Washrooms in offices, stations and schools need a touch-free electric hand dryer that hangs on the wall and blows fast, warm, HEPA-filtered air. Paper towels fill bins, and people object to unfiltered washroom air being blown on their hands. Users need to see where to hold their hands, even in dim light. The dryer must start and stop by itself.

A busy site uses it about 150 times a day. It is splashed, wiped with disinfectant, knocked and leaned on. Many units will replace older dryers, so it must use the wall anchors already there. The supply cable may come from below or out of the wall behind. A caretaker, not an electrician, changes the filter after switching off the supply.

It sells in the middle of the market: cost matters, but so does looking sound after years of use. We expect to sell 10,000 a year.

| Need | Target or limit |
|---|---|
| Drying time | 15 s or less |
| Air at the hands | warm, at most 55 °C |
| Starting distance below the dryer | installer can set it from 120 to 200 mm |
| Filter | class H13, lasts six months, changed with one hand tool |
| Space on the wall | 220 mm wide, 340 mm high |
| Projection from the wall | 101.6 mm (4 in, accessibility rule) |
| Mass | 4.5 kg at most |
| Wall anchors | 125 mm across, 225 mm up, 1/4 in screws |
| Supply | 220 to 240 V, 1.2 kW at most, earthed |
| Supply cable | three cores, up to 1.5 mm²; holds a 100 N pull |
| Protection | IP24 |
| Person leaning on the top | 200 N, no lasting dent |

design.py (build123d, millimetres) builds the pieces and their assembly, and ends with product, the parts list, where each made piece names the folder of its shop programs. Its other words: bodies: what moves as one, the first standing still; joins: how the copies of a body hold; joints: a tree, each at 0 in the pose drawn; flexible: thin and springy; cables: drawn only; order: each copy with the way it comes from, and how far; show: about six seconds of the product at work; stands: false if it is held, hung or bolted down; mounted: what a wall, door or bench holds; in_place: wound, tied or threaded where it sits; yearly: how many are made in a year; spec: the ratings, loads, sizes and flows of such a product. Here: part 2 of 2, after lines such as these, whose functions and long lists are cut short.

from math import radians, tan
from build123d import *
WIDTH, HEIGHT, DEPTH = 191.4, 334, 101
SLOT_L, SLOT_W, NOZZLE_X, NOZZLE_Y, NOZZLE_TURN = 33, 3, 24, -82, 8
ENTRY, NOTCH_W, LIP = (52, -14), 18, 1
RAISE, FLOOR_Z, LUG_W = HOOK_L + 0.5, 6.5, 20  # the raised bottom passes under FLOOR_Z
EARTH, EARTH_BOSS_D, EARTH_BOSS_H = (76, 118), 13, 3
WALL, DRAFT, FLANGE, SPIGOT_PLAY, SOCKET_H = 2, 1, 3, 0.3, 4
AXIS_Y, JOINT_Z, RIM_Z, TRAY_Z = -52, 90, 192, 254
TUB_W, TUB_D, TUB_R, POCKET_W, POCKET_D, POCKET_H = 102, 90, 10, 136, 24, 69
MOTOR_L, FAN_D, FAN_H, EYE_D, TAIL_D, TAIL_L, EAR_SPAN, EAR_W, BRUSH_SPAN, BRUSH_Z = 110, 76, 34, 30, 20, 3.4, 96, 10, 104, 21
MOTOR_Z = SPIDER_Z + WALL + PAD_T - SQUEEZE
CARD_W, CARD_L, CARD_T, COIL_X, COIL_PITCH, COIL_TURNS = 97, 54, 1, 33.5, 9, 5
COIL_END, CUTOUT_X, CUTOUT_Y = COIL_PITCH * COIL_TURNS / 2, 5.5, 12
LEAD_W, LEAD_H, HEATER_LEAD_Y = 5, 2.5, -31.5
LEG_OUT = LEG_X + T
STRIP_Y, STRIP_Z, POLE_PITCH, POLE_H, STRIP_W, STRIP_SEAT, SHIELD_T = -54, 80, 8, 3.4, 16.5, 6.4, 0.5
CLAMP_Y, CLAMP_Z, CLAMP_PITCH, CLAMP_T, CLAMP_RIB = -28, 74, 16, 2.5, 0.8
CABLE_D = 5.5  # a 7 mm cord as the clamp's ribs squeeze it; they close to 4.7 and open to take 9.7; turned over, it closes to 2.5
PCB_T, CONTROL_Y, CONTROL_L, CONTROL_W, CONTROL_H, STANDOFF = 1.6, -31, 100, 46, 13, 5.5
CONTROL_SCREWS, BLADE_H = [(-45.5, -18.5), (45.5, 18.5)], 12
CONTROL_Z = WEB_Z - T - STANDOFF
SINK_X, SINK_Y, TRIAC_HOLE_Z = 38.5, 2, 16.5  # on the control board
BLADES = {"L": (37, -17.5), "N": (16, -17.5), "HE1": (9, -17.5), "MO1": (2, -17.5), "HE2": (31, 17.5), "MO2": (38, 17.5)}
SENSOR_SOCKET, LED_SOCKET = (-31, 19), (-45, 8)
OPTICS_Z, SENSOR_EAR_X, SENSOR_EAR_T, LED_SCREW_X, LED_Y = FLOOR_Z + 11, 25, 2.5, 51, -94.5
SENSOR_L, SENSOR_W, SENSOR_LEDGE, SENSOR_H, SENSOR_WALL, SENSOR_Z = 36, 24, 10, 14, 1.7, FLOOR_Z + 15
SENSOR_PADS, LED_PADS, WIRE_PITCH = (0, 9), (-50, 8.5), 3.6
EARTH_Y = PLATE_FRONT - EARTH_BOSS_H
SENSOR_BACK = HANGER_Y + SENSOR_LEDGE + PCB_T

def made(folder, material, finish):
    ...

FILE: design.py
def unit(name, material, finish, grams):
    return {"bought": name, "material": material, "finish": finish, "grams": grams}


def copies(name, count):
    return [f"{name}-{k + 1}" for k in range(count)]


def put(names, way, travel):
    return {"put": [names] if isinstance(names, str) else names, "from": way, "travel": travel}

def lead(d, colour, *points):
    """A wire through points; at each it heads from the one before to the one after."""
    ways = [(Vector(b) - Vector(a)).normalized() for a, b in zip(points[:1] + points[:-1], points[1:] + points[-1:])]
    return {"d": d, "finish": f"{colour} plastic", "through": [["case", [x, y, z + LIP], list(w)] for (x, y, z), w in zip(points, ways)]}


def plug(at, low, height):
    """The last points of a wire that comes up to a part of the control board."""
    x, y = at[0], CONTROL_Y - at[1]
    return (x, y, low), (x, y, CONTROL_Z - PCB_T - height)


def entry(k, side, out):
    """A point before pole k of the terminal strip (live, neutral, earth), above or below it."""
    return LEG_OUT + SHIELD_T + POLE_H, STRIP_Y + (k - 1) * POLE_PITCH, STRIP_Z + side * (STRIP_W / 2 - 3 + out)


CABLE_X, BRUSH = LEG_OUT + SHIELD_T + CABLE_D / 2, MOTOR_Z + BRUSH_Z + 6
SHEATH_END = CABLE_X + 3, CLAMP_Y, CLAMP_Z + 15
LEADS = [
    # Supply cable, and its cores into the top of the strip; it is drawn all along as the clamp squeezes it
    lead(CABLE_D, "white", (*ENTRY, 0), (*ENTRY, 16), (CABLE_X + 1, CLAMP_Y + 2, 42), *[(CABLE_X, CLAMP_Y, CLAMP_Z + dz) for dz in (-8, 0, 6)], SHEATH_END),
    *[lead(2.6, colour, SHEATH_END, (CABLE_X + 4, CLAMP_Y - 5, 98 - 2 * k), (CABLE_X + 3, -44 + 3 * k, 103 - 3 * k), entry(k, 1, 10), entry(k, 1, 0))
      for k, colour in enumerate(("brown", "blue", "green"))],
    # Live and neutral to the board, earth to the plate; the cover is earthed through its two screwed lugs
    lead(2.6, "brown", entry(0, -1, 0), entry(0, -1, 20), (58, -50, 30), (54, -44, 19), (42, -22, 16), *plug(BLADES["L"], 24, BLADE_H)),
    lead(2.6, "blue", entry(1, -1, 0), entry(1, -1, 20), (57, -44, 24), (50, -36, 15), (26, -22, 14), *plug(BLADES["N"], 24, BLADE_H)),
    lead(2.6, "green", entry(2, -1, 0), entry(2, -1, 12), (70, -36, 58), (EARTH[0], -16, 74), (EARTH[0], EARTH_Y - 2.2, EARTH[1] - 26), (EARTH[0], EARTH_Y - 2.2, EARTH[1] - 15)),
    # Motor, through the notch in the housing's rim
    *[lead(2.2, colour, (48, AXIS_Y + s * 3, BRUSH), (54, AXIS_Y + s * 2, 170), (56, AXIS_Y + s * 1.2, RIM_Z - 6),
           *[(POCKET_W / 2 + dx, AXIS_Y + s * 1.2, RIM_Z - FLANGE / 2) for dx in (-7, -5, 2, 4)], (77, AXIS_Y + s * 1.2, RIM_Z - 8),
           (78, AXIS_Y + s * 2 - 6, 160), (75, -72 + s * 2, 100), (64, -66 + s * 2, 40), (48, -50 + s * 6, 17), *plug(BLADES[blade], 24, BLADE_H))
      for s, colour, blade in ((-1, "brown", "MO2"), (1, "blue", "MO1"))],
    # Heater: board, thermostat, coil, thermal fuse, board; glass-braided silicone leads and bare nickel links
    *[lead(2.2, "black", (CUTOUT_X, AXIS_Y + s * (CUTOUT_Y - 7), JOINT_Z + 2), (CUTOUT_X + 3, AXIS_Y + s * 2, JOINT_Z + 2), (15 + 2 * s, AXIS_Y - 8, JOINT_Z + 2),
           (17 + 2 * s, AXIS_Y - 26, JOINT_Z + 2), *[(x, AXIS_Y + HEATER_LEAD_Y + s * 1.2, JOINT_Z + LEAD_H / 2) for x in (28, 44, 52, 54)],
           (60, -81 + s * 2, 80), (59, -76 + s * 2, 56), (53, -63 + s * 2, 26), (36, -56 - s * 3, 17), *plug(BLADES[blade], 24, BLADE_H)) | {"finish": "black rubber"}
      for s, blade in ((1, "HE2"), (-1, "HE1"))],
    *[lead(1, "grey", (CUTOUT_X, AXIS_Y + s * (CUTOUT_Y + 7), JOINT_Z + 2), (12, AXIS_Y + s * COIL_END, JOINT_Z + 4),
           *[(COIL_X, AXIS_Y + s * COIL_END, JOINT_Z + dz) for dz in (3, -CARD_T)]) | {"finish": "nickel steel"} for s in (-1, 1)],
    # Sensor and chevron lamps
    *[lead(1.2, colour, *[(SENSOR_PADS[0] + WIRE_PITCH * (k - 1.5), y, SENSOR_Z + SENSOR_PADS[1]) for y in (SENSOR_BACK, -52)], (-18 + k, -46, 25 + k),
           *plug((SENSOR_SOCKET[0] + 2 * (k - 1.5), SENSOR_SOCKET[1]), 34, 5)) for k, colour in enumerate(("red", "black", "yellow", "green"))],
    *[lead(1.2, colour, *[(LED_PADS[0] + WIRE_PITCH * (k - 0.5), y, OPTICS_Z + LED_PADS[1]) for y in (LED_Y, -84)], (-48 + 2 * k, -52, 26),
           *plug((LED_SOCKET[0] + 2 * (k - 0.5), LED_SOCKET[1]), 34, 5)) for k, colour in enumerate(("red", "black"))],
]
ABOVE, BELOW, FRONT, BEHIND, AT_RIGHT, AT_LEFT = (0, 0, 1), (0, 0, -1), (0, -1, 0), (0, 1, 0), (1, 0, 0), (-1, 0, 0)
STAINLESS, GALVANISED = ("stainless steel 304", "brushed stainless steel"), ("galvanised steel DX51D", "zinc steel")
MOTOR = "through-flow blower motor 230 V 500 W, 29000 rpm, with thermal switch 95 C"
HEATER = "open coil heater on mica 230 V 500 W with thermostat 95 C, thermal fuse 142 C, mica sleeve and mica sheet"
FILTER = "HEPA filter cassette H13, 160 x 62 x 54, mini-pleat 0.27 m2, with foam edge band"
STRIP = "mains screw terminal block, 3 ways, pitch 8, 450 V 24 A"

product = {
    "name": "High speed hand dryer with HEPA filter",
    "yearly": 10000,
    "pieces": {
        "Cover body": made("cover_body", *STAINLESS),
        "Cover top": made("cover_top", *STAINLESS),
        "Cover bottom": made("cover_bottom", *STAINLESS),
        "Hook rail": made("hook_rail", *STAINLESS),
        "Cover lug": made("cover_lug", *STAINLESS),
        "Lens": made("lens", "PC", "frosted clear"),
        "Cable protector": made("cable_protector", "rubber EPDM", "black rubber"),
        "Base plate": made("base_plate", *GALVANISED),
        "Filter tray": made("filter_tray", "ABS V0", "black plastic"),
        "Gasket": made("gasket", "foam", "dark grey foam"),  # closed-cell EPDM
        "Upper housing": made("upper_housing", "PA6-GF30 V0", "black plastic"),
        "Motor sleeve": made("motor_sleeve", "rubber EPDM", "black rubber"),
        "Motor pad": made("motor_pad", "rubber EPDM", "black rubber"),
        "Lower housing": made("lower_housing", "PA6-GF30 V0", "black plastic"),
        "Outlet": made("outlet", "PPS-GF40", "black plastic"),
        "Outlet bracket": made("outlet_bracket", *GALVANISED),
        "Sensor bracket": made("sensor_bracket", *GALVANISED),
        "Cable clamp": made("cable_clamp", "PA6-GF30 V0", "black plastic"),
        "Shield": made("shield", "PC V0", "white plastic"),
        "Control tray": made("control_tray", "ABS V0", "grey plastic"),
        "Sensor case": made("sensor_case", "ABS V0", "black plastic"),
        "Sensor window": made("sensor_window", "PC", "smoked clear"),
        "Trimmer seal": made("trimmer_seal", "PC", "grey plastic"),
        "Control board": made("control_board", "FR4", "green"),
        "Sensor board": made("sensor_board", "FR4", "green"),
        "LED board": made("led_board", "FR4", "green"),
        "Motor": unit(MOTOR, "steel", "zinc steel", 900),
        "Fan": unit(MOTOR, "aluminium", "aluminium", 35),
        "Heater cards": unit(HEATER, "mica", "light grey", 14),
        "Heater coil": unit(HEATER, "nichrome", "steel", 8),
        "Heater cut-outs": unit(HEATER, "ceramic", "white", 4),
        "Heater sleeve": unit(HEATER, "mica", "light grey", 5),
        "Heater sheet": unit(HEATER, "mica", "light grey", 6),
        "Filter frame": unit(FILTER, "card", "white", 68),
        "Filter pleats": unit(FILTER, "glass fibre", "white", 40),
        "Filter band": unit(FILTER, "foam", "dark grey foam", 3),
        "Triac": unit("triac BTA16-600BW, snubberless, TO-220 insulated", "epoxy", "black plastic", 2),
        "Heat sink": unit("TO-220 heat sink 20 x 10.5 x 25 with solder pins", "aluminium", "black anodised", 7)
        | {"threads": [{"male": False, "d": 3, "pitch": 0.5, "from": [SINK_X, SINK_Y, TRIAC_HOLE_Z], "to": [SINK_X + 3, SINK_Y, TRIAC_HOLE_Z]}]},
        "Terminal strip": unit(STRIP, "pa6", "white plastic", 2.6),
        "Terminal pole": unit(STRIP, "brass", "brass", 1.4),
        "Earth lug": unit("bare ring lug M4 for 1.5 mm2", "copper, tinned", "tin", 0.6),
        "Potting": unit("polyurethane potting resin V0", "polyurethane resin", "black plastic", 35),
        "Push-on": unit("push-on receptacle 6.3 x 0.8 with insulating sleeve", "pvc", "clear", 1),
        "Wall sleeve": unit("flanged spacer sleeve for a grommet, 6.6 x 8 x 5, flange 18 x 1.5", "steel", "zinc steel", 3.2),
        "Toothed washer": unit("toothed lock washer DIN 6797 M4", "steel", "zinc steel", 0.1),
        "Cover lock washer": unit("toothed lock washer DIN 6797 M5, A2", "stainless steel", "stainless steel", 0.2),
        "Grommet": unit("rubber grommet for a 12 mm hole, 12 x 8, 1.5 mm panel", "rubber", "black rubber", 0.9) | {"flexible": True},
        "Cable grommet": unit("rubber grommet for a 14 mm hole, 14 x 10, 1.5 mm panel", "rubber", "black rubber", 1.1) | {"flexible": True},
        "Cover screw": {"bought": "ISO7380 M5x8", "finish": "stainless steel"},  # security socket
        "Cover nut": {"bought": "CLINCH M5", "material": "hardened stainless steel", "finish": "hardened stainless steel"},  # type SP, made for 304 sheet
        # The machine screws that hold the housing and the boards have a locking patch on the thread
        **{name: {"bought": size} for size, names in {
            "ISO7045 M2.5x10": ["Strip screw"], "ISO7045 M3x6": ["Triac screw", "Sensor screw", "Front screw"],
            "ISO7045 M3x14": ["Clamp screw"], "ISO7045 M3x16": ["Board screw"], "ISO7045 M4x6": ["Earth screw", "Leg screw"], "ISO7045 M4x8": ["Shelf screw"],
            "TAPPING 3.5x13": ["Tray screw", "Housing screw", "Bracket screw"], "TAPPING 4.2x13": ["Ear screw"],
            "CLINCH M4": ["Earth nut", "Shelf nut", "Leg nut"]}.items() for name in names},
    },
    "bodies": {"case": ["Base plate-1"], "fan": ["Fan-1"]},

    "joints": [{"name": "fan", "type": "hinge", "on": "case", "moves": "fan", "at": [0, AXIS_Y, MOTOR_Z + MOTOR_L - 20], "axis": [0, 0, 1]}],
    "joins": [
        ["Cover top-1", "Cover body-1", "weld"], ["Cover bottom-1", "Cover body-1", "weld"],  # TIG, ground flush
        ["Hook rail-1", "Cover top-1", "weld"], *[[lug, "Cover bottom-1", "weld"] for lug in copies("Cover lug", 2)],  # spot welds
        ["Lens-1", "Cover body-1", "glue"], ["Trimmer seal-1", "Cover bottom-1", "glue"], *[[film, "Sensor case-1", "glue"] for film in copies("Sensor window", 2)],  # adhesive film
        ["Sensor board-1", "Sensor case-1", "glue"],  # a bead of black sealant
        ["Potting-1", "Control tray-1", "glue"], ["Potting-1", "Control board-1", "glue"],  # the resin bonds to both
        *[[nut, "Base plate-1", "press"] for nut in ["Earth nut-1", *copies("Shelf nut", 2)]],
        *[[nut, lug, "press"] for nut, lug in zip(copies("Cover nut", 2), copies("Cover lug", 2))],
        *[[sleeve, grommet, "press"] for sleeve, grommet in zip(copies("Wall sleeve", 4), copies("Grommet", 4))],
        *[[nut, "Outlet bracket-1", "press"] for nut in copies("Leg nut", 2)],
        ["Filter band-1", "Filter tray-1", "press"],  # the squeezed foam grips, and the filter pulls out by hand
        ["Triac-1", "Control board-1", "solder"], ["Heat sink-1", "Control board-1", "solder"],
    ],
    "cables": LEADS,
    "order": [
        *[{"group": f"lug {n}", "steps": [{"put": [f"Cover lug-{n}"]}, put(f"Cover nut-{n}", ABOVE, 15)]} for n in (1, 2)],
        {"group": "bottom", "steps": [{"put": ["Cover bottom-1"]}, put("@lug 1", ABOVE, 15), put("@lug 2", ABOVE, 15)]},
        {"group": "cover", "steps": [
            {"put": ["Cover top-1"]}, put("Hook rail-1", BELOW, 20), put("Cover body-1", BELOW, 30), put("@bottom", BELOW, 20),
            put("Lens-1", BEHIND, 110), put("Cable protector-1", BEHIND, 35)]},
        {"group": "motor", "steps": [{"put": ["Motor-1", "Fan-1"]}, put("Motor sleeve-1", ABOVE, 45)]},
        {"group": "outlet", "steps": [{"put": ["Outlet-1"]}, put(["Heater cards-1", "Heater coil-1", "Heater cut-outs-1", "Heater sleeve-1", "Heater sheet-1"], ABOVE, 45)]},
        {"group": "bracket", "steps": [{"put": ["Outlet bracket-1"]}, put("Leg nut-1", AT_RIGHT, 15), put("Leg nut-2", AT_LEFT, 15)]},
        {"group": "switch", "steps": [{"put": ["Heat sink-1"]}, put("Triac-1", AT_LEFT, 20), put("Triac screw-1", AT_LEFT, 20)]},
        {"group": "control", "steps": [{"put": ["Control board-1"]}, put("@switch", BELOW, 30)]},
        {"group": "module", "steps": [{"put": ["Control tray-1"]}, put("@control", BELOW, 30), {"put": ["Potting-1"], "in_place": "poured"}]},
        {"group": "sensor", "steps": [
            {"put": ["Sensor bracket-1"]}, put("Sensor case-1", BEHIND, 20), put(copies("Sensor window", 2), BELOW, 10), put("Sensor board-1", BEHIND, 20),
            put(copies("Sensor screw", 2), BEHIND, 25), put("LED board-1", FRONT, 15), put(copies("Front screw", 2), FRONT, 15)]},
        {"group": "blower", "steps": [
            {"put": ["Lower housing-1"]}, put("Motor pad-1", ABOVE, 80), put("@motor", ABOVE, 80), put("Upper housing-1", ABOVE, 50),
            put(copies("Housing screw", 4), ABOVE, 70), put("@outlet", BELOW, 30), put("@bracket", BELOW, 115), put(copies("Ear screw", 2), BELOW, 115),
            put("@module", BELOW, 70), put(copies("Board screw", 2), BELOW, 70), put(copies("Push-on", 6), BELOW, 50),
            put("@sensor", BELOW, 65), put(copies("Bracket screw", 2), BELOW, 70),
            put("Shield-1", AT_RIGHT, 25), put(["Terminal strip-1", *copies("Terminal pole", 3)], AT_RIGHT, 25), put(copies("Strip screw", 2), AT_RIGHT, 25),
            put("Cable clamp-1", AT_RIGHT, 25), put(copies("Clamp screw", 2), AT_RIGHT, 25)]},
        *[{"group": f"leg screw {n}", "steps": [{"put": [f"Leg screw-{n}"]}, put(f"Toothed washer-{n + 1}", tip, 10)]} for n, tip in ((1, AT_RIGHT), (2, AT_LEFT))],
        *[{"group": f"cover screw {n}", "steps": [{"put": [f"Cover screw-{n}"]}, put(f"Cover lock washer-{n}", ABOVE, 10)]} for n in (1, 2)],

        {"put": ["Base plate-1"]}, put("Earth nut-1", BEHIND, 15), put(copies("Shelf nut", 2), BELOW, 15),
        put(copies("Grommet", 4), FRONT, 55), put("Cable grommet-1", ABOVE, 15), put(copies("Wall sleeve", 4), FRONT, 55),
        put("@blower", FRONT, 110), put(copies("Shelf screw", 2), ABOVE, 20), put("@leg screw 1", AT_LEFT, 45), put("@leg screw 2", AT_RIGHT, 45),
        put("Toothed washer-1", FRONT, 100), put("Earth lug-1", FRONT, 100), put("Earth screw-1", FRONT, 100),
        put("Gasket-1", ABOVE, 55), {"put": ["Filter tray-1"], "path": [[0, 0, 10], [0, -DEPTH, 0]]}, put(copies("Tray screw", 4), ABOVE, 60),
        {"put": ["Filter frame-1", "Filter pleats-1", "Filter band-1"], "path": [[0, 0, 8], [0, -DEPTH, 0]]},
        {"put": ["@cover"], "path": [[0, 0, RAISE], [0, -DEPTH - 10, 0]]}, put("@cover screw 1", BELOW, 20), put("@cover screw 2", BELOW, 20),
        put("Trimmer seal-1", BELOW, 20),  # by the installer, once the trimmers are set
    ],
    "show": [{"light": True, "seconds": 1}, {"move": {"fan": 3600}, "seconds": 4, "steady": True}, {"light": False, "seconds": 1}],
    "stands": False,
    "mounted": copies("Wall sleeve", 4),  # by the installer's wall screws
    "spec": {"size": [WIDTH, DEPTH, HEIGHT], "grams": 4400, "volts": 230, "watts": 1000, "ip": 24, "hot": {"Heater coil-1": 300},
             "loads": [{"on": "Cover top-1", "newtons": 200, "way": [0, 0, -1], "at": [0, -DEPTH / 2, HEIGHT + LIP]}],  # someone leans on it
             "flows": [{"of": "air", "bar": 0.05, "in": [0, -27.5, LIP + 1], "out": [NOZZLE_X, NOZZLE_Y, LIP + FLOOR_Z + 2], "bore": 2.5}]},
}
